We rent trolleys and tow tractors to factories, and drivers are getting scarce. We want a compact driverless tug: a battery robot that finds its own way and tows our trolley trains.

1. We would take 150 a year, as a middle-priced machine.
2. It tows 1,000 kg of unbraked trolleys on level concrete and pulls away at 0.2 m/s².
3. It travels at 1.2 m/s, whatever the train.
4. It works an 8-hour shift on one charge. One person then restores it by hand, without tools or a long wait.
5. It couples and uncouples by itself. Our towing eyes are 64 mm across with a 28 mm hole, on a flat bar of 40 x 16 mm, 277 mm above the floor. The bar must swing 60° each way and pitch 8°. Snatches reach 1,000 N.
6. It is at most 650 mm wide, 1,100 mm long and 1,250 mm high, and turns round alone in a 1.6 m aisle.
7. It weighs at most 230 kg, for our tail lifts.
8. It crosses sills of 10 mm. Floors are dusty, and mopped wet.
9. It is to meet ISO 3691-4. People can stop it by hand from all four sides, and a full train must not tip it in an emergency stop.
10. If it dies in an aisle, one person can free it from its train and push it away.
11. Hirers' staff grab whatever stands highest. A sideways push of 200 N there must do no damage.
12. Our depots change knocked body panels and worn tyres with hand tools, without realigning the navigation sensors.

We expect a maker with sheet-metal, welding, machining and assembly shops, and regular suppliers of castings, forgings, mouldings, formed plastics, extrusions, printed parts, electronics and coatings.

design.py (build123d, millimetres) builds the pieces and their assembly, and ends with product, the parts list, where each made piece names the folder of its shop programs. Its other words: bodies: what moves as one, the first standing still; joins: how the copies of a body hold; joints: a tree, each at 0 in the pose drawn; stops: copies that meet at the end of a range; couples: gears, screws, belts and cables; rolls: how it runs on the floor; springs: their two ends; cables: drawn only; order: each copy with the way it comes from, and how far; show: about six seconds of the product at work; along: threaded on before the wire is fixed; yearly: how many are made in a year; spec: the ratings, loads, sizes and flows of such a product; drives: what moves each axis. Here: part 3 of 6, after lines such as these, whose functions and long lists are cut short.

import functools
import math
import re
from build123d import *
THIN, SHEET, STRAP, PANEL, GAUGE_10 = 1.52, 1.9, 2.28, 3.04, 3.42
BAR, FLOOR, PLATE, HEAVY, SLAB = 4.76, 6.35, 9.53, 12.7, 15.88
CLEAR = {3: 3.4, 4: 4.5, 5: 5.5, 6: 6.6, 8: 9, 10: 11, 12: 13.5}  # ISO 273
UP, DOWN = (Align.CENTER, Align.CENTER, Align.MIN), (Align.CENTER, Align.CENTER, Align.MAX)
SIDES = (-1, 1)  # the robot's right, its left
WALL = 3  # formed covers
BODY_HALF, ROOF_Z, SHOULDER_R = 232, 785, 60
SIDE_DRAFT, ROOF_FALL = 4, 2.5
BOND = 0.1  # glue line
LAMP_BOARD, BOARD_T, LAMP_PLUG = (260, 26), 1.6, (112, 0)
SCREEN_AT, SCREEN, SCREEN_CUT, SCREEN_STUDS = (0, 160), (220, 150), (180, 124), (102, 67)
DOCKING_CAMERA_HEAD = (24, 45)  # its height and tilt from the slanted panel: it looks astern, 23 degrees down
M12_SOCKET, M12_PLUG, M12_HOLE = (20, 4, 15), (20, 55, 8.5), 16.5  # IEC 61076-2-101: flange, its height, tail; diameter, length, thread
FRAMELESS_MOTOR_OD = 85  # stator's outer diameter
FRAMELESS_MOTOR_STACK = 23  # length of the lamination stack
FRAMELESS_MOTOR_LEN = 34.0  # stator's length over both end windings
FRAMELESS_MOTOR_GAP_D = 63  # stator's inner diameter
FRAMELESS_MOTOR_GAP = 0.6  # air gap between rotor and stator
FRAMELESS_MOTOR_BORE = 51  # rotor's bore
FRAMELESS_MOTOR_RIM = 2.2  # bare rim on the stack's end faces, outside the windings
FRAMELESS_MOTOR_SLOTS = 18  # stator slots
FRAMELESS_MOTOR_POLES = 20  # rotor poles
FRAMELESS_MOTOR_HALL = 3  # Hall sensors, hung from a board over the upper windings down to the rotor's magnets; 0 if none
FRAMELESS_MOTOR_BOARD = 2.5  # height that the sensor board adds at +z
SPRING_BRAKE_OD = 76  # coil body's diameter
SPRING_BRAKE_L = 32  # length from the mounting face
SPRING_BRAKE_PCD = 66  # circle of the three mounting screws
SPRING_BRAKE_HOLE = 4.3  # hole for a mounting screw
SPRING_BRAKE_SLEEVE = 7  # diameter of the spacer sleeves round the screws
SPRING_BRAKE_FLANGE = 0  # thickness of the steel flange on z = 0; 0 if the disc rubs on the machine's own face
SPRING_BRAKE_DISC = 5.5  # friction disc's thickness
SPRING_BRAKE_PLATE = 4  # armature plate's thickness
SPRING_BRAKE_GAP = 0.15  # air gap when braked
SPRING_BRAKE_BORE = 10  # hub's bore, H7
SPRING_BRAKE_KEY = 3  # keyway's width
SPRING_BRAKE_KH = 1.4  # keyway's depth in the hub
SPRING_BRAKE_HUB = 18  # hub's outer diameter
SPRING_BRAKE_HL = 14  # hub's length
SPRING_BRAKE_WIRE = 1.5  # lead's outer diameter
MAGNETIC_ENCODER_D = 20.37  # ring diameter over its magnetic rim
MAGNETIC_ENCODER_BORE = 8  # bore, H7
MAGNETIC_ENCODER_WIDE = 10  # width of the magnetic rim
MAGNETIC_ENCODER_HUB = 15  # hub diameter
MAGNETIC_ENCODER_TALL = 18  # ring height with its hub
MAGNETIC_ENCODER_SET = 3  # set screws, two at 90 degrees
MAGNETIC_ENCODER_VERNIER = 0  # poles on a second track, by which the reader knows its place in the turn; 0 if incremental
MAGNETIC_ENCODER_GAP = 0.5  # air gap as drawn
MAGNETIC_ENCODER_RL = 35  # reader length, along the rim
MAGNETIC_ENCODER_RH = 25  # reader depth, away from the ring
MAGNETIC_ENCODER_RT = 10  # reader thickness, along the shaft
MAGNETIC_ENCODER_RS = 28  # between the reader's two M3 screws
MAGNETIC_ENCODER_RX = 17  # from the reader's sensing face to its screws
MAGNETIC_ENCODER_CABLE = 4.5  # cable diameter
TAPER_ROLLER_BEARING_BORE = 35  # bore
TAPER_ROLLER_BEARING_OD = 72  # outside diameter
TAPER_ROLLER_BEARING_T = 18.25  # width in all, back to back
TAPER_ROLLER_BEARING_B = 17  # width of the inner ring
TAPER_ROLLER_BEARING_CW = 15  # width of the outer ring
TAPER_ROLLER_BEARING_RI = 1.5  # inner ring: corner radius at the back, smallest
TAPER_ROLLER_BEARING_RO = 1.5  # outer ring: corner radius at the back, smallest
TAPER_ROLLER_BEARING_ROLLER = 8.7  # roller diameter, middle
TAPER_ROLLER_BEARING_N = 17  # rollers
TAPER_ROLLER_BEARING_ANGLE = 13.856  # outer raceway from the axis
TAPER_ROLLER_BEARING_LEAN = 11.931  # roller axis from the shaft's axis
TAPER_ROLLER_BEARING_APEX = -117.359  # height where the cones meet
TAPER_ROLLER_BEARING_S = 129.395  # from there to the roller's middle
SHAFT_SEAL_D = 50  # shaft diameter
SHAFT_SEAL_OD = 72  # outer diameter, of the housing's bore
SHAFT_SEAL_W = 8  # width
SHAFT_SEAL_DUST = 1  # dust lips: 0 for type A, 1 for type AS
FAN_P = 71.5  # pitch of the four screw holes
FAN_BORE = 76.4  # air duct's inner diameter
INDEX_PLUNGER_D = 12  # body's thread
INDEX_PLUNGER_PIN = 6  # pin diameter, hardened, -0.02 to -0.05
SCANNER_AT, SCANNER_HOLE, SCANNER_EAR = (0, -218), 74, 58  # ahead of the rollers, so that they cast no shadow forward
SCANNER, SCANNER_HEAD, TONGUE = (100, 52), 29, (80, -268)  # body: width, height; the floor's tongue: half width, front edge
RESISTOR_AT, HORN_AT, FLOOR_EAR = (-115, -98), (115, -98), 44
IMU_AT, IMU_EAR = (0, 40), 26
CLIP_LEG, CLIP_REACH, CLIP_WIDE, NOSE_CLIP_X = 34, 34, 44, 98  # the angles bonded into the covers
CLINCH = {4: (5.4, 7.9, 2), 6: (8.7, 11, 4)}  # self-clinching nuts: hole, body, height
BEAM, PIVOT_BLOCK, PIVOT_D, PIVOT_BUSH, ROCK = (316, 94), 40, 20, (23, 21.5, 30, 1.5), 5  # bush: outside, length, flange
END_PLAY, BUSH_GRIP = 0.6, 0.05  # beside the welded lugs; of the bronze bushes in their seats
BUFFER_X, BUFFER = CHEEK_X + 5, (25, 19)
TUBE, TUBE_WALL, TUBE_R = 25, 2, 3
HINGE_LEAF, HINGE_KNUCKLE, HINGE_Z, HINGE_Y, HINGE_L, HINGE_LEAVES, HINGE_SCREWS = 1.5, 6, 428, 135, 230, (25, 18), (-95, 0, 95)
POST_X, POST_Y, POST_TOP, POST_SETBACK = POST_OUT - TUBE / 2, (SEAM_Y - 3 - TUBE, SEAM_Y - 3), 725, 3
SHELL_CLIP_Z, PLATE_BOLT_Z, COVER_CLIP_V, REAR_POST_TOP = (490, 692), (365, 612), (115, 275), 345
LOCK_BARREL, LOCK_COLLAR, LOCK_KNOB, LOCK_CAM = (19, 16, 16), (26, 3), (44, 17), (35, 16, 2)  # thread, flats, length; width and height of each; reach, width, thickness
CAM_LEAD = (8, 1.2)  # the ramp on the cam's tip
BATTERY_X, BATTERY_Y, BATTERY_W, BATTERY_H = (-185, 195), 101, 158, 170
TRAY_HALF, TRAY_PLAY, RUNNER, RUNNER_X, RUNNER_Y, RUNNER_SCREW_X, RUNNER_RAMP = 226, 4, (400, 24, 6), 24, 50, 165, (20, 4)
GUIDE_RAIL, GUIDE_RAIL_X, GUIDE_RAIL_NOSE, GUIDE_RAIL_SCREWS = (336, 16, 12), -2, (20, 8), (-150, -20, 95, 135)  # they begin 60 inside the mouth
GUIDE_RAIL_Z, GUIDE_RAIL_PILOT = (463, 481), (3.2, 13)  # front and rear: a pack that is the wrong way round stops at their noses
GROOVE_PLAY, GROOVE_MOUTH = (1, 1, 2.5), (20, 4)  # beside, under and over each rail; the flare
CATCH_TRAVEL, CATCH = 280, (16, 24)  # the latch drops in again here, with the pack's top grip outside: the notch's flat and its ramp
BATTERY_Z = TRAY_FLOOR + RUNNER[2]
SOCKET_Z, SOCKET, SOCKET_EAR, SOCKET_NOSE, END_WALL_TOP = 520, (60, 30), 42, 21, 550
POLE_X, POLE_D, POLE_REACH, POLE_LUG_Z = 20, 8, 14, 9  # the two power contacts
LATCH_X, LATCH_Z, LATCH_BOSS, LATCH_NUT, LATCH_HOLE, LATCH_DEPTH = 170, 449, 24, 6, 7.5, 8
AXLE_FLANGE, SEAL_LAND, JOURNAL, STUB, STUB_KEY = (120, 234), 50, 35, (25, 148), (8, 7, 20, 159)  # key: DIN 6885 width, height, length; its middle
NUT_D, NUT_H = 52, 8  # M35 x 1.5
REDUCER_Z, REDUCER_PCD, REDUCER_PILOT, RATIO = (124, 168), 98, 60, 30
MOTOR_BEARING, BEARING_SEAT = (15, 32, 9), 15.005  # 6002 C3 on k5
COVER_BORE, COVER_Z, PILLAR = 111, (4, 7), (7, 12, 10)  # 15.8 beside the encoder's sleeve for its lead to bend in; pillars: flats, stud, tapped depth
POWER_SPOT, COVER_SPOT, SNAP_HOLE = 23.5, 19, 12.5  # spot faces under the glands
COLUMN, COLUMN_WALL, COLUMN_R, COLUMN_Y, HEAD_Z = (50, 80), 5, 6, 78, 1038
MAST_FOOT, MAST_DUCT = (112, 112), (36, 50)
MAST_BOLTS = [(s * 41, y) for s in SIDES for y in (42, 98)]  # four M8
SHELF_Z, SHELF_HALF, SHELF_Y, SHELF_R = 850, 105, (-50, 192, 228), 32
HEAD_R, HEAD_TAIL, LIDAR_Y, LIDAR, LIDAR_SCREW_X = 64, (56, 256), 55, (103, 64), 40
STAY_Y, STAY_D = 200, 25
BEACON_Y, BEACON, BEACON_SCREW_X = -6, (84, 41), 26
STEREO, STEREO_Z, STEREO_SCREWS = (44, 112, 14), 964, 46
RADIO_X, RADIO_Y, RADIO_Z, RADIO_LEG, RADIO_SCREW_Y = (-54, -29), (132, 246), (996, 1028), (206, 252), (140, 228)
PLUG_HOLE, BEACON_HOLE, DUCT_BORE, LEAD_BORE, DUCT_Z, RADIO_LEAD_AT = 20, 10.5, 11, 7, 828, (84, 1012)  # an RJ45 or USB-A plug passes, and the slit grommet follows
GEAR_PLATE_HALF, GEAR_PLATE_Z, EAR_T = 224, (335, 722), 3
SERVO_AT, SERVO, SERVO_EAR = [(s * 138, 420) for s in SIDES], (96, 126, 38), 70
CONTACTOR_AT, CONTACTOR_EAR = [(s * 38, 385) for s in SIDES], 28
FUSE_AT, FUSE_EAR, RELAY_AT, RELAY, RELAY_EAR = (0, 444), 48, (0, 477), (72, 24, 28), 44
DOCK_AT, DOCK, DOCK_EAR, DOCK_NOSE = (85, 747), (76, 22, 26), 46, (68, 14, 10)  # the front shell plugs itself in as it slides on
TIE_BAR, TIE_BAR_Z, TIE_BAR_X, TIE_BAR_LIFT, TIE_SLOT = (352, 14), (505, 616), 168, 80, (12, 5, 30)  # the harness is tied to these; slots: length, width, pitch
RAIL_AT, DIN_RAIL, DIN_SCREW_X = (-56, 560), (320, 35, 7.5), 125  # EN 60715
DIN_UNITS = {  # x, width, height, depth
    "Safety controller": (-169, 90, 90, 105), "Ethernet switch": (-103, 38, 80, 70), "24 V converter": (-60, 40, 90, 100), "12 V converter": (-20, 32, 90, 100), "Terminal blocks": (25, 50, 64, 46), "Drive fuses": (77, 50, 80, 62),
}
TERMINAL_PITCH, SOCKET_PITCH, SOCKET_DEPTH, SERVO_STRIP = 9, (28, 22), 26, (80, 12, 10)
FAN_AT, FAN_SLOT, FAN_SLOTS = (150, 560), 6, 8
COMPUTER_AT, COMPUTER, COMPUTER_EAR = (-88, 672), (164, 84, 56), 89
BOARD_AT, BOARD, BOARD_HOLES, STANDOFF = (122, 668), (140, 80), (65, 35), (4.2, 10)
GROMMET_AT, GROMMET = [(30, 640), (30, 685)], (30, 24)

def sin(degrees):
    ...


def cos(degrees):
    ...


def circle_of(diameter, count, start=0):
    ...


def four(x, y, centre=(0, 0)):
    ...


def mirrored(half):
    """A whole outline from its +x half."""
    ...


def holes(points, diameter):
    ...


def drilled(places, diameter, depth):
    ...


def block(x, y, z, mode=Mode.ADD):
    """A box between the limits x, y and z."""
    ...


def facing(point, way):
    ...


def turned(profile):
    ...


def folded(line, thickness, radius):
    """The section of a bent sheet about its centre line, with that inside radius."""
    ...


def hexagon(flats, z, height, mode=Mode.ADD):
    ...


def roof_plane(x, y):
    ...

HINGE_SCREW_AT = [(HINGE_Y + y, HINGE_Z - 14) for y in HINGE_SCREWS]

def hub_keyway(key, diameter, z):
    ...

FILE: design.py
@functools.cache
def make_reducer_output():
    """Planet carrier with its hollow output shaft."""
    a, b = REDUCER_Z
    with BuildPart() as carrier:
        add(turned([(0, STUB[1] - 3), (78, STUB[1] - 3), (78, b - 6.1), (45, b - 6.1), (45, b + 2), (STUB[0], b + 2, 0.5), (STUB[0], STUB[1] - 0.5), (0, STUB[1] - 0.5)]))
        with Locations(*[(*p, STUB[1] - 3) for p in circle_of(53, 3, 90)]):
            Cylinder(14.3, STUB[1] - 3 - a - 10.5, align=DOWN)
        hub_keyway(STUB_KEY, STUB[0], (STUB[1] - 0.5, b + 2))
    return carrier.part


@functools.cache
def make_axle_nut():
    with BuildPart() as nut:
        add(turned([(JOURNAL, 0), (NUT_D, 0), (NUT_D, NUT_H - 2.5), (44, NUT_H), (JOURNAL, NUT_H)]))
        with PolarLocations(NUT_D / 2, 4):
            Box(4, 5, 2 * NUT_H, mode=Mode.SUBTRACT)
    return nut.part


@functools.cache
def make_key(key):
    with BuildPart() as bar:
        with BuildSketch():
            SlotOverall(key[2], key[0])
        extrude(amount=key[1])
    return bar.part


@functools.cache
def make_bearing_ring(outer):
    bore, outside, width = MOTOR_BEARING
    track = [(d + 0.1 * outer, width / 2 + z) for d, z in ((20.4, -width / 2), (20.4, -0.7), (19, 0), (20.4, 0.7), (20.4, width / 2))]
    return turned([*track, (outside, width, 0.3), (outside, 0, 0.3)] if outer else [*track, (bore, width), (bore, 0)])


@functools.cache
def make_o_ring():
    with BuildPart() as ring:
        Torus((COVER_BORE - 1.5) / 2, 0.75)
    return ring.part


COLUMN_FRONT, COLUMN_BACK, COLUMN_Z = COLUMN_Y - COLUMN[1] / 2, COLUMN_Y + COLUMN[1] / 2, ROOF_Z + PLATE
COLUMN_HOLES = [  # place, the way out, diameter
    *[((0, -COLUMN[1] / 2, STEREO_Z + s * STEREO_SCREWS), (0, -1, 0), 3) for s in SIDES],
    ((0, -COLUMN[1] / 2, STEREO_Z), (0, -1, 0), PLUG_HOLE),
    ((0, -COLUMN[1] / 2, DUCT_Z), (0, -1, 0), PLUG_HOLE),
    ((-COLUMN[0] / 2, RADIO_LEAD_AT[0] - COLUMN_Y, RADIO_LEAD_AT[1]), (-1, 0, 0), PLUG_HOLE),
]
RADIO_SCREW_X = RADIO_X[0] + 14
RADIO_FIXINGS = [(sum(RADIO_LEG) / 2 + s * 11, sum(RADIO_Z) / 2) for s in SIDES]


def make_mast_foot():
    with BuildPart() as foot:
        with BuildSketch():
            with Locations((0, COLUMN_Y)):
                RectangleRounded(*MAST_FOOT, 10)
            with Locations((0, COLUMN_Y - 8)):
                RectangleRounded(*MAST_DUCT, 8, mode=Mode.SUBTRACT)
            holes(MAST_BOLTS, 8)
        extrude(amount=PLATE)
    return foot.part


def make_mast_column():
    with BuildPart() as column:
        with BuildSketch(Plane.XY.offset(COLUMN_Z)):
            RectangleRounded(*COLUMN, COLUMN_R)
            RectangleRounded(COLUMN[0] - 2 * COLUMN_WALL, COLUMN[1] - 2 * COLUMN_WALL, COLUMN_R - COLUMN_WALL, mode=Mode.SUBTRACT)
        extrude(amount=HEAD_Z - COLUMN_Z)
        for at, way, diameter in COLUMN_HOLES:
            drilled([facing(at, way)], diameter, COLUMN_WALL + 1)
    return column.part


def make_mast_shelf():
    front, corner, tail = SHELF_Y
    with BuildPart() as shelf:
        with BuildSketch():
            Polygon(*mirrored([(0, front - 8), (SHELF_HALF, front + 4), (SHELF_HALF, corner), (0, tail)]), align=None)
            fillet(vertices(), SHELF_R)
            with Locations((0, COLUMN_Y)):
                RectangleRounded(COLUMN[0] + 0.3, COLUMN[1] + 0.3, COLUMN_R, mode=Mode.SUBTRACT)
            holes([(s * BEACON_SCREW_X, BEACON_Y) for s in SIDES], CLEAR[4])
            holes([(0, BEACON_Y)], BEACON_HOLE)
        extrude(amount=PLATE)
    return shelf.part


def make_mast_gusset():
    with BuildPart() as gusset:
        with BuildSketch():
            Polygon((COLUMN_BACK, COLUMN_Z), (COLUMN_BACK + 14, COLUMN_Z), (STAY_Y + 10, COLUMN_Z + 22), (STAY_Y + 16, SHELF_Z), (COLUMN_BACK, SHELF_Z), align=None)
        extrude(amount=PLATE)
    return gusset.part


def make_mast_stay():
    with BuildPart() as stay:
        Cylinder(STAY_D / 2, HEAD_Z - SHELF_Z - PLATE, align=UP)
    return stay.part


def make_head_plate():
    with BuildPart() as head:
        with BuildSketch():
            Polygon(*mirrored([(HEAD_R, LIDAR_Y - HEAD_R), (HEAD_R, LIDAR_Y + 50), HEAD_TAIL]), align=None)
            fillet(vertices().group_by(Axis.Y)[0], HEAD_R - 20)
            fillet(vertices().group_by(Axis.Y)[-1], 8)
            holes([(s * LIDAR_SCREW_X, LIDAR_Y) for s in SIDES], CLEAR[5])
            holes([(0, LIDAR_Y + 10)], PLUG_HOLE)
            holes([(RADIO_SCREW_X, y) for y in RADIO_SCREW_Y], 4)
        extrude(amount=HEAVY)
    return head.part


def make_radio_bracket():
    x, z = RADIO_X[0] - SHEET / 2, HEAD_Z - SHEET / 2
    with BuildPart() as bracket:
        extrude(Plane.XZ.offset(-RADIO_Y[0]) * folded([(RADIO_X[1] - 2, z), (x, z), (x, RADIO_Z[0])], SHEET, SHEET), amount=RADIO_LEG[1] - RADIO_Y[0], dir=(0, 1, 0))
        with BuildSketch(Plane.YZ):
            Polygon((RADIO_Y[0], HEAD_Z), (RADIO_Y[0], HEAD_Z - 12), (RADIO_LEG[0], HEAD_Z - 12), (RADIO_LEG[0], RADIO_Z[0]), (RADIO_LEG[1], RADIO_Z[0]), (RADIO_LEG[1], HEAD_Z), align=None)
            holes(RADIO_FIXINGS, CLEAR[3])
        extrude(amount=-HEAD_R, mode=Mode.INTERSECT)
        drilled([(RADIO_SCREW_X, y, HEAD_Z) for y in RADIO_SCREW_Y], CLEAR[4], SHEET)
    return bracket.part


def make_radio():
    with BuildPart() as radio:
        block(RADIO_X, RADIO_Y, RADIO_Z)
        fillet(radio.edges(), 2)
        drilled([facing((RADIO_X[0], y, z), (-1, 0, 0)) for y, z in RADIO_FIXINGS], 3, 8)
    return radio.part


def make_lidar_base():
    with BuildPart() as base:
        add(turned([(0, 0), (LIDAR[0], 0), (LIDAR[0], 9), (LIDAR[0] - 12, 17), (0, 17)]))
        drilled([facing((s * LIDAR_SCREW_X, 0, 0), (0, 0, -1)) for s in SIDES], 5, 9)
    return base.part


def make_lidar_head():
    with BuildPart() as head:
        add(turned([(0, 17), (LIDAR[0] - 12, 17), (LIDAR[0] - 12, 24), (LIDAR[0], 24, 1), (LIDAR[0], LIDAR[1]), (0, LIDAR[1])]))
        fillet(head.edges().group_by(Axis.Z)[-1], 5)
    return head.part


def make_beacon_body():
    d, h = BEACON
    with BuildPart() as body:
        add(turned([(0, 0), (d, 0), (d, 13, 1), (d - 9, 13), (d - 9, 15), (d - 30, 15), (d - 30, h - 8), (d - 9, h - 8), (d - 9, h - 6), (d, h - 6), (d, h, 2), (0, h)]))
        with PolarLocations(d / 2 - 13, 12):
            with Locations((0, 0, (h + 7) / 2)):
                Box(5, 6, 10)  # LEDs
        drilled([facing((s * BEACON_SCREW_X, 0, 0), (0, 0, -1)) for s in SIDES], 4, 9)
    return body.part


def make_beacon_lens():
    d, h = BEACON
    return turned([(d - 9, 13), (d - 3, 13), (d - 3, h - 6), (d - 9, h - 6)])


STEREO_EYES = [((0, y), d) for y, d in ((-26, 13), (-8, 7), (8, 7), (26, 13))]


def make_stereo_camera():
    with BuildPart() as camera:
        with BuildSketch():
            RectangleRounded(*STEREO[:2], 5)
        extrude(amount=STEREO[2])
        fillet(camera.edges().group_by(Axis.Z)[-1], 2.5)
        for at, diameter in STEREO_EYES:
            drilled([(*at, STEREO[2])], diameter, 1.5)
        places = [(0, s * STEREO_SCREWS, STEREO[2]) for s in SIDES]
        drilled(places, CLEAR[3], STEREO[2])
        drilled(places, 6.5, 3)
    return camera.part


def stud(length):
    """The threaded M12 x 1 stem behind a fitting."""
    Cylinder(6, length, align=DOWN)


def make_dome_antenna():
    with BuildPart() as dome:
        with BuildSketch(Plane.XZ):
            with BuildLine():
                Polyline((0, 30), (0, 0), (42, 0), (42, 4))
                EllipticalCenterArc((0, 4), 42, 26, start_angle=0, arc_size=90)
            make_face()
        revolve(axis=Axis.Z)
        stud(14)
    return dome.part


def make_camera_pod():
    with BuildPart() as pod:
        add(turned([(0, 0), (22, 0), (30, 7), (30, 20, 3), (16, 20), (16, 17), (0, 17)]))
        stud(14)
    return pod.part


def make_pod_glass():
    return turned([(0, 17), (16, 17), (16, 19), (9, 20.5), (0, 21)])


def stem_camera(height, tilt):
    """A barrel on a stem; its lens looks toward -y, raised by tilt from the face that it stands on."""
    head = facing((0, 0, height), (0, -cos(tilt), sin(tilt)))
    with BuildPart() as camera:
        add(turned([(0, 0), (26, 0), (26, 4, 1), (16, 4), (16, height - 6), (0, height - 6)]))
        with Locations(head):
            Cylinder(11, 30)
        drilled([head * Pos(0, 0, 15)], 13, 2)
        stud(14)
    return camera.part


def make_roof_camera():
    return stem_camera(16, 0)


def make_docking_camera():
    return stem_camera(*DOCKING_CAMERA_HEAD)


GEAR_PLATE = Plane.XZ.offset(PANEL - POST_Y[0])
UNIT_SCREWS = [
    *[(x, z + s * SERVO_EAR) for x, z in SERVO_AT for s in SIDES],
    *[(x, z + s * CONTACTOR_EAR) for x, z in CONTACTOR_AT for s in SIDES],
    *[(x + s * ear, z) for (x, z), ear in ((FUSE_AT, FUSE_EAR), (COMPUTER_AT, COMPUTER_EAR), (RELAY_AT, RELAY_EAR), (DOCK_AT, DOCK_EAR)) for s in SIDES],
]
PLATE_BOLTS = [(s * POST_X, z) for s in SIDES for z in PLATE_BOLT_Z]
RAIL_SCREWS = [(RAIL_AT[0] + s * DIN_SCREW_X, RAIL_AT[1]) for s in SIDES]
TIE_BAR_FEET = [(s * TIE_BAR_X, z) for z in TIE_BAR_Z for s in SIDES]
PLATE_THREADS = [*UNIT_SCREWS, *RAIL_SCREWS, *TIE_BAR_FEET]
FAN_SCREWS = four(FAN_P / 2, FAN_P / 2, FAN_AT)


def make_electronics_plate():
    with BuildPart() as plate:
        with BuildSketch():
            with Locations((0, GEAR_PLATE_Z[0])):
                RectangleRounded(2 * GEAR_PLATE_HALF, GEAR_PLATE_Z[1] - GEAR_PLATE_Z[0], 5, align=(Align.CENTER, Align.MIN))
            with Locations((DOCK_AT[0], GEAR_PLATE_Z[1])):
                RectangleRounded(2 * DOCK_EAR + 20, 2 * (DOCK_AT[1] - GEAR_PLATE_Z[1]) + DOCK[1] + 4, 5)
            holes([(s * POST_X, z) for s in SIDES for z in SHELL_CLIP_Z], CLEAR[6])
            holes(PLATE_BOLTS, CLINCH[6][0])
            holes(PLATE_THREADS, CLINCH[4][0])
            holes(four(*BOARD_HOLES, BOARD_AT), STANDOFF[0])
            holes(GROMMET_AT, GROMMET[0])
            holes(FAN_SCREWS, 5.8)
            for k in range(FAN_SLOTS):  # too narrow for a finger
                rise = (k - (FAN_SLOTS - 1) / 2) * FAN_BORE / FAN_SLOTS
                with Locations((FAN_AT[0], FAN_AT[1] + rise)):
                    SlotOverall(2 * math.sqrt((FAN_BORE / 2) ** 2 - rise**2), FAN_SLOT, mode=Mode.SUBTRACT)
        extrude(amount=PANEL)
    return plate.part


@functools.cache
def make_tie_bar():
    with BuildPart() as bar:
        with BuildSketch():
            RectangleRounded(*TIE_BAR, 4)
            holes([(s * TIE_BAR_X, 0) for s in SIDES], CLEAR[4])
            with GridLocations(TIE_SLOT[2], 1, 2 * TIE_BAR_X // TIE_SLOT[2], 1):
                SlotOverall(*TIE_SLOT[:2], mode=Mode.SUBTRACT)
        extrude(amount=PANEL)
    return bar.part


DOCK_Y = GEAR_PLATE.origin.Y - 2 * DOCK[2]  # the foot of the shell's plug


def make_plug_bracket():
    """Bonded under the front shell's roof."""
    y, under = DOCK_Y - STRAP / 2, WALL + BOND + STRAP / 2
    with BuildPart() as bracket:
        line = [(y, DOCK_AT[1] - DOCK[1] / 2), *[(v, roof_plane(0, v).origin.Z - under / cos(ROOF_FALL)) for v in (y, y + CLIP_LEG)]]
        extrude(Plane.YZ * folded(line, STRAP, STRAP), amount=DOCK_EAR + 10, both=True)
        drilled([facing((s * DOCK_EAR, DOCK_Y, DOCK_AT[1]), (0, 1, 0)) for s in SIDES], CLINCH[4][0], STRAP)
    return bracket.part


def make_vehicle_board():
    with BuildPart() as board:
        with BuildSketch():
            Rectangle(*BOARD)
            holes(four(*BOARD_HOLES), 3.2)
        extrude(amount=BOARD_T)
    return board.part


def ears(reach, width, turn, size):
    """The foot of a unit, with a screw hole at each end."""
    with BuildSketch() as foot:
        RectangleRounded(2 * reach + 14, width, 4, rotation=turn)
        holes(circle_of(2 * reach, 2, turn), CLEAR[size])
    extrude(foot.sketch, amount=EAR_T)


def fins(width, height, depth, count):
    with Locations((0, 0, depth)):
        with GridLocations(width / count, 1, count - 1, 1):
            Box(width / count / 2, height, 8, align=DOWN, mode=Mode.SUBTRACT)


@functools.cache
def make_servo_drive():
    with BuildPart() as servo:
        ears(SERVO_EAR, SERVO[0], 90, 4)
        Box(*SERVO, align=UP)
        fins(SERVO[0], SERVO[1] - 40, SERVO[2], 10)
        with Locations(*[(0, s * (SERVO[1] / 2 - 8), SERVO[2]) for s in SIDES]):
            Box(*SERVO_STRIP, align=UP)  # plug-in terminals
    return servo.part


@functools.cache
def make_contactor():
    with BuildPart() as contactor:
        ears(CONTACTOR_EAR, 30, 90, 4)
        Cylinder(20, 50, align=UP)
        with Locations(*[(s * 10, 0, 50) for s in SIDES]):
            Cylinder(4, 10, align=UP)
    return contactor.part


@functools.cache
def make_stud_cover():
    """A rubber cap over a contactor's studs, with a wall between them."""
    with BuildPart() as cap:
        add(turned([(39, 40), (44, 40), (44, 64, 2), (0, 64), (0, 62), (39, 62)]))
        block((-1, 1), (-20, 10), (50, 62))
        drilled([(s * 10, 0, 64) for s in SIDES], 7.5, 2)
        drilled([(0, 14, 64)], 4.5, 2)
        drilled([facing((-22, 0, 55), (-1, 0, 0))], 6.5, 4)
    return cap.part


def make_release_relay():
    with BuildPart() as relay:
        ears(RELAY_EAR, RELAY[1], 0, 4)
        Box(*RELAY, align=UP)
    return relay.part


def make_shell_connector(plug):
    """Its contacts float by 2, and aren't drawn"""
    width, height, length = DOCK_NOSE
    with BuildPart() as half:
        ears(DOCK_EAR, DOCK[1], 0, 4)
        Box(*DOCK, align=UP)
        with Locations((0, 0, DOCK[2])):
            if plug:
                Box(*DOCK_NOSE, align=UP)
            else:
                Box(width + 0.6, height + 0.6, length + 1, align=DOWN, mode=Mode.SUBTRACT)
        if plug:
            chamfer(half.edges().group_by(Axis.Z)[-1], 3)
    return half.part


@functools.cache
def make_panel_socket():
    flange, height, tail = M12_SOCKET
    return turned([(0, -tail), (16, -tail), (16, 0), (flange, 0), (flange, height, 0.5), (12, height), (12, -5), (0, -5)])


@functools.cache
def make_hitch_plug():
    diameter, length, reach = M12_PLUG
    return turned([(0, -reach), (12, -reach, 0.5), (12, 0), (diameter, 0, 1), (diameter, length - 20), (14, length - reach), (0, length - reach)])


def make_fuse_holder():
    with BuildPart() as holder:
        ears(FUSE_EAR, 24, 0, 4)
        Box(80, 24, 28, align=UP)
        fillet(holder.edges().group_by(Axis.Z)[-1], 4)
    return holder.part


def make_computer():
    with BuildPart() as computer:
        ears(COMPUTER_EAR, COMPUTER[1] - 20, 0, 4)
        Box(*COMPUTER, align=UP)
        fins(*COMPUTER, 18)
        with Locations(Plane.XZ.offset(-COMPUTER[1] / 2).location * Pos(0, SOCKET_DEPTH)):
            with GridLocations(*SOCKET_PITCH, 5, 2):
                Box(15, 12, 4)  # keyed sockets
    return computer.part


def make_din_rail():
    length, width, height = DIN_RAIL
    with BuildPart() as rail:
        line = mirrored([(13, 0.5), (13, height - 0.5), (width / 2, height - 0.5)])
        extrude(Plane.YZ * folded([*line[3:], *line[:3]], 1, 0.5), amount=length / 2, both=True)
        drilled([(x - RAIL_AT[0], 0, 1) for x, _ in RAIL_SCREWS], CLEAR[4], 1)
    return rail.part


def make_din_unit(name):
    _, width, height, depth = DIN_UNITS[name]
    with BuildPart() as unit:
        block((-width / 2, width / 2), (-height / 2, height / 2), (4, depth - 14))
        block((-width / 2, width / 2), (-height / 2 + 14, height / 2 - 14), (depth - 14, depth))
        block((-width, width), (-DIN_RAIL[1] / 2, DIN_RAIL[1] / 2), (DIN_RAIL[2] - 1, DIN_RAIL[2]), Mode.SUBTRACT)
        block((-width, width), (1 - DIN_RAIL[1] / 2, DIN_RAIL[1] / 2 - 1), (0, DIN_RAIL[2]), Mode.SUBTRACT)  # sprung jaws behind the rail's lips
        drilled([(x - width / 2, s * (height / 2 - 7), depth - 14) for x in range(6, width - 3, TERMINAL_PITCH) for s in SIDES], 4, 1)
    return unit.part


@functools.cache
def make_scanner():
    """It hangs head down: the front one scans under the skirt, the rear one under the hitch."""
    with BuildPart() as scanner:
        ears(SCANNER_EAR, 60, 0, 5)
        with BuildSketch():
            RectangleRounded(SCANNER[0], SCANNER[0], 12)
        extrude(amount=SCANNER[1])
        add(turned([(0, 0), (70, 0), (70, -12), (62, -SCANNER_HEAD), (0, -SCANNER_HEAD)]))
    return scanner.part


def make_brake_resistor():
    with BuildPart() as resistor:
        ears(FLOOR_EAR, 46, 0, 5)
        Box(74, 46, 30, align=UP)
        fins(74, 46, 30, 11)
    return resistor.part


def make_horn():
    with BuildPart() as horn:
        ears(FLOOR_EAR, 24, 0, 5)
        add(turned([(0, 0), (50, 0), (70, 14), (70, 30, 3), (44, 30), (20, 22), (0, 22)]))
    return horn.part


def make_inertial_sensor():
    with BuildPart() as sensor:
        ears(IMU_EAR, 32, 0, 4)
        Box(38, 32, 20, align=UP)
    return sensor.part


def make_battery():
    (nose, end), y, z = BATTERY_X, (BATTERY_Y - BATTERY_W / 2, BATTERY_Y + BATTERY_W / 2), (BATTERY_Z, BATTERY_Z + BATTERY_H)
    (beside, under, over), (mouth, flare), notch = GROOVE_PLAY, GROOVE_MOUTH, LATCH_X - CATCH_TRAVEL - INDEX_PLUNGER_PIN / 2
    with BuildPart() as pack:
        block(BATTERY_X, y, z)
        chamfer(pack.edges(), 3)
        for edge, middle in zip(y, GUIDE_RAIL_Z):  # grooves for the guide rails
            low, high = middle - GUIDE_RAIL[2] / 2 - under, middle + GUIDE_RAIL[2] / 2 + over
            with BuildSketch(Plane.XZ.offset(-edge)):
                Polygon((nose, low - flare), (nose + mouth, low), (end, low), (end, high), (nose + mouth, high), (nose, high + flare), align=None)
            extrude(amount=GUIDE_RAIL[1] - TRAY_PLAY + beside, both=True, mode=Mode.SUBTRACT)
        block((nose, nose + SOCKET_NOSE + 1), (BATTERY_Y - SOCKET[0] / 2 - 0.5, BATTERY_Y + SOCKET[0] / 2 + 0.5), (SOCKET_Z - SOCKET[1] / 2 - 0.5, SOCKET_Z + SOCKET[1] / 2 + 0.5), Mode.SUBTRACT)
        drilled([facing((nose, BATTERY_Y + s * POLE_X, SOCKET_Z), (-1, 0, 0)) for s in SIDES], POLE_D + 0.06, SOCKET_NOSE + POLE_REACH)
        drilled([facing((LATCH_X, y[1], LATCH_Z), (0, 1, 0))], LATCH_HOLE, LATCH_DEPTH)
        with BuildSketch(Plane((0, y[1], LATCH_Z))):  # the latch rides over both ramps on the way in, and catches on the way out
            Polygon((nose, 0), (nose, -LATCH_DEPTH), (nose + CATCH[1], 0), align=None)
            Polygon((notch, 0), (notch, -LATCH_DEPTH), (notch + CATCH[0], -LATCH_DEPTH), (notch + sum(CATCH), 0), align=None)
        extrude(amount=INDEX_PLUNGER_D / 2 + 2, both=True, mode=Mode.SUBTRACT)
        for s in SIDES:  # sunk grip in the top
            block((sum(BATTERY_X) / 2 - 55, sum(BATTERY_X) / 2 + 55), (BATTERY_Y + s * 10, BATTERY_Y + s * 45), (z[1] - 12, z[1]), Mode.SUBTRACT)
        block((sum(BATTERY_X) / 2 - 55, sum(BATTERY_X) / 2 + 55), (BATTERY_Y - 45, BATTERY_Y + 45), (z[1] - 42, z[1] - 12), Mode.SUBTRACT)
        with BuildSketch(Plane.XY.offset(z[1] - 55)):  # end handle, over a hollow for the fingers
            with Locations((end, BATTERY_Y)):
                RectangleRounded(60, 120, 14)
                RectangleRounded(44, 104, 6, mode=Mode.SUBTRACT)
        extrude(amount=16)
        block((end - 15, end), (BATTERY_Y - 50, BATTERY_Y + 50), (z[1] - 82, z[1] - 12), Mode.SUBTRACT)
    return pack.part


@functools.cache
def make_socket_contact():
    """A silvered pin, with the barrel that its lead is crimped into."""
    tip, tail = -FLOOR - SOCKET_NOSE - POLE_REACH, POLE_LUG_Z + POLE_D
    with BuildPart() as contact:
        add(turned([(0, tip), (POLE_D, tip, 1.5), (POLE_D, tail), (0, tail)]))
        block((-POLE_D / 2 - 1, POLE_D / 2 + 1), (-SOCKET[1] / 2, POLE_D / 2 + 1), (POLE_LUG_Z - 5, POLE_LUG_Z + 5))
    return contact.part


def make_battery_socket():
    with BuildPart() as socket:
        ears(SOCKET_EAR, SOCKET[1] + 6, 0, 5)
        with BuildSketch(Plane.XY.offset(-FLOOR - SOCKET_NOSE)):
            RectangleRounded(*SOCKET, 3)
        extrude(amount=FLOOR + SOCKET_NOSE + 26)
        chamfer(socket.edges().group_by(Axis.Z)[0], 2)
        with Locations(*[(s * POLE_X, 0) for s in SIDES]):
            add(make_socket_contact(), mode=Mode.SUBTRACT)
    return socket.part


@functools.cache
def make_hinge_leaf(moving):
    """Continuous hinge: its back is x = 0 and its pin runs along y."""
    axis, count = HINGE_KNUCKLE / 2, 9
    length = HINGE_L / count
    with BuildPart() as leaf:
        block((0, HINGE_LEAF), (-HINGE_L / 2, HINGE_L / 2), (0, HINGE_LEAVES[1]) if moving else (-HINGE_LEAVES[0], 0))
        for k in range(count):
            with Locations(facing((axis, (k - count // 2) * length, 0), (0, 1, 0))):
                if k % 2 == moving:
                    Cylinder(axis, length - 0.2)
                else:
                    Cylinder(axis + 0.6, length + 0.2, mode=Mode.SUBTRACT)
        with Locations(facing((axis, 0, 0), (0, 1, 0))):
            Cylinder(1.5 + 0.05 * moving, HINGE_L - 0.2, mode=Mode.SUBTRACT if moving else Mode.ADD)
        if not moving:
            drilled([facing((HINGE_LEAF, y - HINGE_Y, z - HINGE_Z), (1, 0, 0)) for y, z in HINGE_SCREW_AT], CLEAR[4], HINGE_LEAF)
    return leaf.part


@functools.cache
def make_lock_barrel():
    (thread, flats, length), (collar, height) = LOCK_BARREL, LOCK_COLLAR
    with BuildPart() as barrel:
        add(turned([(13.1, -length), (thread, -length), (thread, 0), (collar, 0), (collar, height, 1.5), (13.1, height)]))
        for s in SIDES:
            block((-thread, thread), (s * flats / 2, s * thread), (-length, 0), Mode.SUBTRACT)
    return barrel.part


@functools.cache
def make_lock_knob():
    (wing, top), neck, end = LOCK_KNOB, LOCK_COLLAR[1] + 0.1, -LOCK_BARREL[2] - 0.2
    with BuildPart() as spindle:
        add(turned([(0, end), (13, end), (13, neck), (20, neck), (20, neck + 3, 1), (0, neck + 3)]))
        with BuildSketch(Plane.XY.offset(neck)):
            SlotOverall(wing, 7)
        extrude(amount=top - neck, taper=3)
        block((-4, 4), (-4, 4), (end - LOCK_CAM[2], end))
    return spindle.part

@functools.cache
def make_lock_cam():
    """With its screw."""
    (reach, width, thickness), face = LOCK_CAM, -LOCK_BARREL[2] - 0.2
    with BuildPart() as cam:
        with BuildSketch(Plane.XY.offset(face)):
            with Locations(((reach - width / 2) / 2, 0)):
                RectangleRounded(reach + width / 2, width, 4)
            Rectangle(8, 8, mode=Mode.SUBTRACT)
        extrude(amount=-thickness)
        for s in SIDES:  # ramps that draw the door onto its seal
            with Locations(Location((width / 2, s * (width / 2 - 5), face), (-s * 17, 0, 0))):
                Box(reach, 2 * width, thickness, align=(Align.MIN, Align.CENTER, Align.MIN), mode=Mode.SUBTRACT)
        with BuildSketch(Plane.XZ):
            Polygon((reach - CAM_LEAD[0], face), (reach, face - CAM_LEAD[1]), (reach, face), align=None)
        extrude(amount=width, both=True, mode=Mode.SUBTRACT)
        hexagon(12, face - thickness - 3, 3)
    return cam.part


@functools.cache
def make_panel_fitting(thread, head, length):
    """A sensor or button with a threaded barrel, for one panel hole."""
    return turned([(0, -length), (thread, -length), (thread, 0), (head, 0), (head, 2, 0.6), (thread - 4, 2), (thread - 4, 1.2), (0, 1.2)])


@functools.cache
def make_nut(thread, flats, height):
    with BuildPart() as nut:
        hexagon(flats, 0, height)
        drilled([(0, 0, height)], thread, height)
    return nut.part


@functools.cache
def make_clinch_nut(size):
    hole, body, height = CLINCH[size]
    return turned([(size, -0.9), (hole, -0.9), (hole, 0), (body, 0), (body, height), (size, height)])


@functools.cache
def make_tube_plug():
    bore = TUBE - 2 * TUBE_WALL
    with BuildPart() as plug:
        with BuildSketch():
            RectangleRounded(TUBE, TUBE, TUBE_R)
        extrude(amount=2.5, taper=30)
        with BuildSketch():
            RectangleRounded(bore + 0.04, bore + 0.04, TUBE_R - TUBE_WALL)
            Rectangle(bore - 5, bore - 5, mode=Mode.SUBTRACT)
        extrude(amount=-12)
    return plug.part


def make_lock_nut():
    """ISO 7040, M6."""
    with BuildPart() as nut:
        add(make_nut(6, 10, 5.2))
        add(turned([(6, 5.2), (9.4, 5.2), (8, 7), (6, 7)]))
    return nut.part


def make_isolator():
    with BuildPart() as switch:
        add(turned([(0, -50), (20, -50), (20, -16), (22, -16), (22, 0), (52, 0), (52, 12, 3), (0, 12)]))
        with BuildSketch(Plane.XY.offset(12)):
            SlotOverall(44, 12, rotation=90)
        extrude(amount=16, taper=4)
    return switch.part


def make_screen():
    with BuildPart() as screen:
        with BuildSketch():
            RectangleRounded(*SCREEN, 8)
        extrude(amount=6)
        chamfer(screen.edges().group_by(Axis.Z)[-1], 2)
        block((-78, 78), (-46, 46), (5, 6), Mode.SUBTRACT)
        with BuildSketch():
            RectangleRounded(SCREEN_CUT[0] - 2, SCREEN_CUT[1] - 2, 5)
        extrude(amount=-34)
        with Locations(*four(*SCREEN_STUDS)):
            Cylinder(2, 10, align=DOWN)
    return screen.part


@functools.cache
def make_gland(thread, flats, reach, cable):
    with BuildPart() as gland:
        add(turned([(0, -reach), (thread, -reach), (thread, 5.5), (flats + 1, 5.5), (flats + 1, 20, 3), (0, 20)]))
        hexagon(flats, 0, 3.5)
        drilled([(0, 0, 20)], cable + 0.2, 20 + reach)
    return gland.part


@functools.cache
def make_snap_gland():
    """It is slid along its lead, and its barbs click in behind the cover's wall."""
    with BuildPart() as gland:
        add(make_gland(SNAP_HOLE - 0.1, 15, 2.1, MAGNETIC_ENCODER_CABLE))
        add(turned([(10, -2.1), (10, -5), (SNAP_HOLE - 0.6, -5), (SNAP_HOLE + 0.8, -2.1)]))
        with PolarLocations(0, 2, angular_range=180):
            with Locations((0, 0, -0.5)):
                Box(2 * SNAP_HOLE, 2, 5, align=DOWN, mode=Mode.SUBTRACT)
    return gland.part


@functools.cache
def make_grommet(hole, bore, wall):
    return turned([(bore, -wall - 2.5, 0.5), (hole - 1, -wall - 2.5), (hole + 1.6, -wall), (hole, -wall), (hole, 0), (hole + 6, 0), (hole + 6, 2.5, 1), (bore, 2.5, 1)])


@functools.cache
def make_tube_part(bore, outside, length):
    """A plain bush, washer or standoff."""
    return turned([(bore, 0), (outside, 0), (outside, length), (bore, length)])


@functools.cache
def make_pivot_bush():
    outside, length, flange, lip = PIVOT_BUSH
    return turned([(PIVOT_D, lip - length), (outside + BUSH_GRIP, lip - length, 0.5), (outside + BUSH_GRIP, 0), (flange, 0), (flange, lip), (PIVOT_D, lip)])


@functools.cache
def make_bump_stop():
    return turned([(0, -8), (6, -8), (6, 0), (BUFFER[0], 0), (*BUFFER, 3), (0, BUFFER[1])])


@functools.cache
def make_cap_screw(size, length):
    """ISO 4762."""
    head, key = {3: (5.5, 2.5), 4: (7, 3), 5: (8.5, 4), 6: (10, 5), 8: (13, 6), 10: (16, 8), 12: (18, 10)}[size]
    with BuildPart() as screw:
        add(turned([(0, -length), (size, -length, 0.12 * size), (size, 0), (head, 0), (head, size, 0.1 * size), (0, size)]))
        hexagon(key, 0.45 * size, size, Mode.SUBTRACT)
    return screw.part


@functools.cache
def make_button_screw(size, length):
    """ISO 7380."""
    head, key = {3: (5.7, 2), 4: (7.6, 2.5), 5: (9.5, 3), 6: (10.5, 4)}[size]
    with BuildPart() as screw:
        add(turned([(0, -length), (size, -length, 0.12 * size), (size, 0), (head, 0), (head, 0.08 * size), (0.85 * head, 0.27 * size), (0.5 * head, 0.55 * size), (0, 0.55 * size)]))
        hexagon(key, 0.2 * size, size, Mode.SUBTRACT)
    return screw.part


@functools.cache
def make_tapping_screw(size, length):
    head, height = 1.9 * size, 0.83 * size
    with BuildPart() as screw:
        add(turned([(0, -length), (0.2 * size, -length), (size, 0.8 * size - length), (size, 0), (head, 0), (head, 0.58 * height), (0.67 * head, height), (0, height)]))
        for turn in (0, 90):
            with Locations(Location((0, 0, height), (0, 0, turn))):
                Box(size, size / 4, 0.9 * size, mode=Mode.SUBTRACT)
    return screw.part


@functools.cache
def make_set_screw():
    """ISO 4026, M3 x 4."""
    with BuildPart() as screw:
        add(turned([(0, -4), (3, -4, 0.5), (3, 0), (0, 0)]))
        hexagon(1.5, -2, 2, Mode.SUBTRACT)
    return screw.part


@functools.cache
def make_frameless_motor_stack():
    with BuildPart() as stack:
        with Locations((0, 0, FRAMELESS_MOTOR_STACK / 2)):
            Cylinder(FRAMELESS_MOTOR_OD / 2, FRAMELESS_MOTOR_STACK)
            Cylinder(FRAMELESS_MOTOR_GAP_D / 2, FRAMELESS_MOTOR_STACK, mode=Mode.SUBTRACT)
        with Locations((0, 0, FRAMELESS_MOTOR_STACK / 2)):
            with PolarLocations(FRAMELESS_MOTOR_GAP_D / 2, FRAMELESS_MOTOR_SLOTS):
                Box(2.4, 1.2, FRAMELESS_MOTOR_STACK, mode=Mode.SUBTRACT)  # slot mouths between the teeth
    return stack.part


@functools.cache
def make_frameless_motor_windings():
    tall = (FRAMELESS_MOTOR_LEN - FRAMELESS_MOTOR_STACK) / 2
    outer, inner = FRAMELESS_MOTOR_OD / 2 - FRAMELESS_MOTOR_RIM, FRAMELESS_MOTOR_GAP_D / 2 + 1.3
    with BuildPart() as windings:
        for z in (-tall / 2, FRAMELESS_MOTOR_STACK + tall / 2):
            with Locations((0, 0, z)):
                Cylinder(outer, tall)
                Cylinder(inner, tall, mode=Mode.SUBTRACT)
        ends = windings.edges().filter_by(GeomType.CIRCLE).group_by(Axis.Z)
        chamfer(ends[0] + ends[-1], tall * 0.3)
        for z in (-tall, FRAMELESS_MOTOR_STACK + tall):
            with Locations((0, 0, z)):
                with PolarLocations((outer + inner) / 2, FRAMELESS_MOTOR_SLOTS):
                    Box(outer - inner + 2, 0.5 + FRAMELESS_MOTOR_OD / 150, tall * 1.5, mode=Mode.SUBTRACT)  # between the coils
    return windings.part


@functools.cache
def make_frameless_motor_rotor():
    outer = FRAMELESS_MOTOR_GAP_D / 2 - FRAMELESS_MOTOR_GAP
    with BuildPart() as rotor:
        with Locations((0, 0, FRAMELESS_MOTOR_STACK / 2)):
            Cylinder(outer, FRAMELESS_MOTOR_STACK + 4)  # the magnets stand 2 mm out at each end
            Cylinder(FRAMELESS_MOTOR_BORE / 2, FRAMELESS_MOTOR_STACK + 4, mode=Mode.SUBTRACT)
            with PolarLocations(outer, FRAMELESS_MOTOR_POLES):
                Box((outer - FRAMELESS_MOTOR_BORE / 2) * 1.1, 0.5, FRAMELESS_MOTOR_STACK + 4, mode=Mode.SUBTRACT)  # between the magnets
    return rotor.part


@functools.cache
def make_frameless_motor_leads():
    top = (FRAMELESS_MOTOR_LEN + FRAMELESS_MOTOR_STACK) / 2
    mid = (FRAMELESS_MOTOR_OD / 2 - FRAMELESS_MOTOR_RIM + FRAMELESS_MOTOR_GAP_D / 2 + 1.3) / 2
    with BuildPart() as leads:
        if FRAMELESS_MOTOR_HALL:
            with BuildPart(mode=Mode.ADD):
                with Locations((0, 0, top + 0.6)):
                    Cylinder(mid + 2, 1.2)
                    Cylinder(FRAMELESS_MOTOR_GAP_D / 2 + 0.4, 1.2, mode=Mode.SUBTRACT)
                    Box(FRAMELESS_MOTOR_OD, FRAMELESS_MOTOR_OD, 9, align=(Align.MAX, Align.CENTER, Align.CENTER), mode=Mode.SUBTRACT)
                for k in (-1, 0, 1):  # the sensors reach down beside the magnets' ends, 120 electrical degrees apart
                    with Locations(Location((0, 0, 0), (0, 0, k * 240 / FRAMELESS_MOTOR_POLES)) * Location((FRAMELESS_MOTOR_GAP_D / 2 + 0.65, 0, FRAMELESS_MOTOR_STACK + 0.2))):
                        Box(1, 2.8, top + 0.8 - FRAMELESS_MOTOR_STACK, align=(Align.CENTER, Align.CENTER, Align.MIN))
                for k in (-2, -1, 0, 1, 2):
                    with Locations((mid, k * 1.4, top + FRAMELESS_MOTOR_BOARD / 2)):
                        Box(1.2, 1.2, FRAMELESS_MOTOR_BOARD)  # pads of the five thin sensor leads
    return leads.part


def spring_brake_helper(d, low, high):
    """Upright round bars where the three screws pass."""
    with BuildPart() as bars:
        with Locations(*[(SPRING_BRAKE_PCD / 2 * math.cos(math.radians(a)), SPRING_BRAKE_PCD / 2 * math.sin(math.radians(a)), (low + high) / 2) for a in (90, 210, 330)]):
            Cylinder(d / 2, high - low)
    return bars.part


@functools.cache
def make_spring_brake_body():
    low = SPRING_BRAKE_FLANGE + SPRING_BRAKE_DISC + SPRING_BRAKE_PLATE + SPRING_BRAKE_GAP
    with BuildPart() as body:
        with Locations((0, 0, (low + SPRING_BRAKE_L) / 2)):
            Cylinder(SPRING_BRAKE_OD / 2, SPRING_BRAKE_L - low)
        chamfer(body.edges().group_by(Axis.Z)[-1], 0.01 * SPRING_BRAKE_OD)
        with Locations((0, 0, SPRING_BRAKE_L)):
            Cylinder(SPRING_BRAKE_PCD * 0.36, 1.6, mode=Mode.SUBTRACT)  # shallow recess on the back
        add(spring_brake_helper(SPRING_BRAKE_SLEEVE, 0, low + 1))
        if SPRING_BRAKE_FLANGE:
            with Locations((0, 0, SPRING_BRAKE_FLANGE / 2)):
                Cylinder(SPRING_BRAKE_OD / 2, SPRING_BRAKE_FLANGE)
        with Locations((0, 0, SPRING_BRAKE_L / 2)):
            Cylinder(SPRING_BRAKE_HUB / 2 + 0.5, SPRING_BRAKE_L, mode=Mode.SUBTRACT)
        add(spring_brake_helper(SPRING_BRAKE_HOLE, 0, SPRING_BRAKE_L), mode=Mode.SUBTRACT)
        with Locations((0, -SPRING_BRAKE_OD / 2, low + 0.3 * (SPRING_BRAKE_L - low))):
            Box(2 * SPRING_BRAKE_WIRE + 1, 6, SPRING_BRAKE_WIRE + 1, mode=Mode.SUBTRACT)  # where the leads come out
    return body.part


@functools.cache
def make_spring_brake_plate():
    low = SPRING_BRAKE_FLANGE + SPRING_BRAKE_DISC
    with BuildPart() as plate:
        with Locations((0, 0, low + SPRING_BRAKE_PLATE / 2)):
            Cylinder(SPRING_BRAKE_OD / 2 - 0.5, SPRING_BRAKE_PLATE)
            Cylinder(SPRING_BRAKE_HUB / 2 + 0.5, SPRING_BRAKE_PLATE, mode=Mode.SUBTRACT)
        add(spring_brake_helper(SPRING_BRAKE_SLEEVE + 0.4, low, low + SPRING_BRAKE_PLATE), mode=Mode.SUBTRACT)  # it slides on the sleeves
    return plate.part


@functools.cache
def make_spring_brake_rotor():
    with BuildPart() as rotor:
        with Locations((0, 0, SPRING_BRAKE_FLANGE + SPRING_BRAKE_DISC / 2)):
            Cylinder((SPRING_BRAKE_PCD - SPRING_BRAKE_SLEEVE) / 2 - 1, SPRING_BRAKE_DISC)
        with Locations((0, 0, SPRING_BRAKE_FLANGE + SPRING_BRAKE_HL / 2)):
            Cylinder(SPRING_BRAKE_HUB / 2, SPRING_BRAKE_HL)
            Cylinder(SPRING_BRAKE_BORE / 2, SPRING_BRAKE_HL, mode=Mode.SUBTRACT)
            Box(SPRING_BRAKE_KEY, SPRING_BRAKE_BORE / 2 + SPRING_BRAKE_KH, SPRING_BRAKE_HL, align=(Align.CENTER, Align.MIN, Align.CENTER), mode=Mode.SUBTRACT)
    return rotor.part


@functools.cache
def make_magnetic_encoder_reader():
    face = MAGNETIC_ENCODER_D / 2 + MAGNETIC_ENCODER_GAP
    with BuildPart() as reader:
        with Locations((face, 0, 0)):
            Box(MAGNETIC_ENCODER_RH, MAGNETIC_ENCODER_RL, MAGNETIC_ENCODER_RT, align=(Align.MIN, Align.CENTER, Align.MIN))
        fillet(reader.edges().filter_by(Axis.Z), 1.5)
        chamfer(reader.faces().sort_by(Axis.Z)[-1].edges(), 0.5)
        for wide, deep in ((3.4, MAGNETIC_ENCODER_RT), (5.8, 3.2)):  # slots for M3 socket heads, to set the air gap
            with BuildSketch(Plane.XY.offset(MAGNETIC_ENCODER_RT)):
                with Locations((face + MAGNETIC_ENCODER_RX, -MAGNETIC_ENCODER_RS / 2), (face + MAGNETIC_ENCODER_RX, MAGNETIC_ENCODER_RS / 2)):
                    SlotCenterToCenter(2, wide)
            extrude(amount=-deep, mode=Mode.SUBTRACT)
        with Locations(Location((face + MAGNETIC_ENCODER_RH, 0, MAGNETIC_ENCODER_RT / 2), (0, 90, 0))):
            Cylinder(MAGNETIC_ENCODER_CABLE / 2 + 1.2, 4, align=(Align.CENTER, Align.CENTER, Align.MIN))  # the cable's sleeve
        with Locations((face + 4, 0, MAGNETIC_ENCODER_RT)):
            Cylinder(1, 0.6, mode=Mode.SUBTRACT)  # marks the sensing point
    return reader.part


@functools.cache
def make_magnetic_encoder_ring():
    up = (Align.CENTER, Align.CENTER, Align.MIN)
    with BuildPart() as ring:
        Cylinder(MAGNETIC_ENCODER_D / 2, MAGNETIC_ENCODER_WIDE, align=up)
        for z in (0, MAGNETIC_ENCODER_WIDE - 0.4):  # the edges of the magnetic rim, 1.5 mm thick
            with BuildSketch(Plane.XY.offset(z)):
                Circle(MAGNETIC_ENCODER_D / 2 - 1.5)
                Circle(MAGNETIC_ENCODER_D / 2 - 1.8, mode=Mode.SUBTRACT)
            extrude(amount=0.4, mode=Mode.SUBTRACT)
        if MAGNETIC_ENCODER_VERNIER:
            with BuildSketch(Plane.XY.offset(MAGNETIC_ENCODER_WIDE / 2 - 0.15)):  # parts the two tracks
                Circle(MAGNETIC_ENCODER_D / 2 + 1)
                Circle(MAGNETIC_ENCODER_D / 2 - 0.2, mode=Mode.SUBTRACT)
            extrude(amount=0.3, mode=Mode.SUBTRACT)
        Cylinder(MAGNETIC_ENCODER_HUB / 2, MAGNETIC_ENCODER_TALL, align=up)
        chamfer(ring.edges().group_by(Axis.Z)[-1], 0.5)
        Cylinder(MAGNETIC_ENCODER_BORE / 2, MAGNETIC_ENCODER_TALL, align=up, mode=Mode.SUBTRACT)
        for turn in (0, 90):
            with Locations(Location((0, 0, MAGNETIC_ENCODER_WIDE + 4), (-turn, 90 - turn, 0))):
                Cylinder(MAGNETIC_ENCODER_SET / 2, MAGNETIC_ENCODER_HUB, align=up, mode=Mode.SUBTRACT)
    return ring.part


@functools.cache
def make_taper_roller_bearing_outer_ring():
    slope = math.tan(math.radians(TAPER_ROLLER_BEARING_ANGLE))
    with BuildPart() as ring:
        Cylinder(TAPER_ROLLER_BEARING_OD / 2, TAPER_ROLLER_BEARING_CW, align=(Align.CENTER, Align.CENTER, Align.MIN))
        fillet(ring.edges().filter_by(GeomType.CIRCLE).sort_by(Axis.Z)[0], TAPER_ROLLER_BEARING_RO)
        Cone(0.04 - TAPER_ROLLER_BEARING_APEX * slope, 0.04 + (TAPER_ROLLER_BEARING_CW - TAPER_ROLLER_BEARING_APEX) * slope, TAPER_ROLLER_BEARING_CW, align=(Align.CENTER, Align.CENTER, Align.MIN), mode=Mode.SUBTRACT)
    return ring.part


@functools.cache
def make_taper_roller_bearing_inner_ring():
    half = math.radians(TAPER_ROLLER_BEARING_ANGLE - TAPER_ROLLER_BEARING_LEAN)  # the roller's own taper
    slope = math.tan(math.radians(TAPER_ROLLER_BEARING_LEAN) - half)
    long = 0.68 * TAPER_ROLLER_BEARING_B
    low, high = TAPER_ROLLER_BEARING_T - 0.87 * TAPER_ROLLER_BEARING_B, TAPER_ROLLER_BEARING_T - 0.19 * TAPER_ROLLER_BEARING_B  # the raceway lies between two ribs
    r_low, r_high = (low - TAPER_ROLLER_BEARING_APEX) * slope + 0.05, (high - TAPER_ROLLER_BEARING_APEX) * slope + 0.05
    cage = (TAPER_ROLLER_BEARING_BORE + TAPER_ROLLER_BEARING_OD) / 4 + 0.2 * TAPER_ROLLER_BEARING_ROLLER
    flare = 0.41 * TAPER_ROLLER_BEARING_B * math.tan(math.radians(TAPER_ROLLER_BEARING_LEAN))
    with BuildPart() as ring:
        with Locations((0, 0, (low + high) / 2)):
            Cone(cage - flare, cage + flare, 0.82 * TAPER_ROLLER_BEARING_B)
            Cone(cage - flare - 0.12 * TAPER_ROLLER_BEARING_ROLLER, cage + flare - 0.12 * TAPER_ROLLER_BEARING_ROLLER, 0.82 * TAPER_ROLLER_BEARING_B, mode=Mode.SUBTRACT)
        with Locations(*[Rot(0, 0, 360 * k / TAPER_ROLLER_BEARING_N) * Pos(0, 0, TAPER_ROLLER_BEARING_APEX) * Rot(0, TAPER_ROLLER_BEARING_LEAN, 0) * Pos(0, 0, TAPER_ROLLER_BEARING_S) for k in range(TAPER_ROLLER_BEARING_N)]):
            Cone((TAPER_ROLLER_BEARING_S - long / 2) * math.tan(half), (TAPER_ROLLER_BEARING_S + long / 2) * math.tan(half), long)
        with BuildSketch(Plane.XZ):
            Polygon((TAPER_ROLLER_BEARING_BORE / 2, TAPER_ROLLER_BEARING_T - TAPER_ROLLER_BEARING_B), (r_low + 0.12 * TAPER_ROLLER_BEARING_ROLLER, TAPER_ROLLER_BEARING_T - TAPER_ROLLER_BEARING_B), (r_low + 0.12 * TAPER_ROLLER_BEARING_ROLLER, low), (r_low, low), (r_high, high),
                    (r_high + 0.35 * TAPER_ROLLER_BEARING_ROLLER, high), (r_high + 0.35 * TAPER_ROLLER_BEARING_ROLLER, TAPER_ROLLER_BEARING_T), (TAPER_ROLLER_BEARING_BORE / 2, TAPER_ROLLER_BEARING_T), align=None)
        revolve(axis=Axis.Z)
        fillet(ring.edges().filter_by(GeomType.CIRCLE).group_by(Axis.Z)[-1].sort_by(SortBy.RADIUS)[0], TAPER_ROLLER_BEARING_RI)
    return ring.part


@functools.cache
def make_shaft_seal_seal():
    r, h, w = SHAFT_SEAL_D / 2, (SHAFT_SEAL_OD - SHAFT_SEAL_D) / 2, SHAFT_SEAL_W  # h is the room between shaft and housing
    ring = [(0.93, 0), (1, 0.1), (1, 0.9), (0.93, 1), (0.76, 1), (0.72, 0.95), (0.72, 0.28)]
    # the lip touches the shaft at 0.72 of the width: steep (45 deg) on the oil side, shallow (25 deg) on the air side
    lip = [(0.3, 0.28), (0.25, 0.42), (0.3, 0.56), (0.3, 0.76), (0.36, 0.8), (0.36, 0.88), (0.3, 0.95), (0.23, 0.95), (0, 0.72), (0.205, 0.28), (0.22, 0)]
    with BuildPart() as seal:
        with BuildSketch(Plane.XZ):
            with BuildLine():
                Polyline(*[(r + a * h, b * w) for a, b in ring], *[(r + a * w, b * w) for a, b in lip], close=True)
            make_face()
            with Locations((r + 0.34 * w, 0.66 * w)):
                Circle(0.07 * w)  # the garter spring, in its groove, a little to the air side of the edge
            if SHAFT_SEAL_DUST:
                with BuildLine():
                    Polyline(*[(r + a * w, b * w) for a, b in [(0.25, 0.02), (0.25, 0.2), (0, 0.1), (0, 0.04)]], close=True)
                make_face()
        revolve(axis=Axis.Z)
    return seal.part
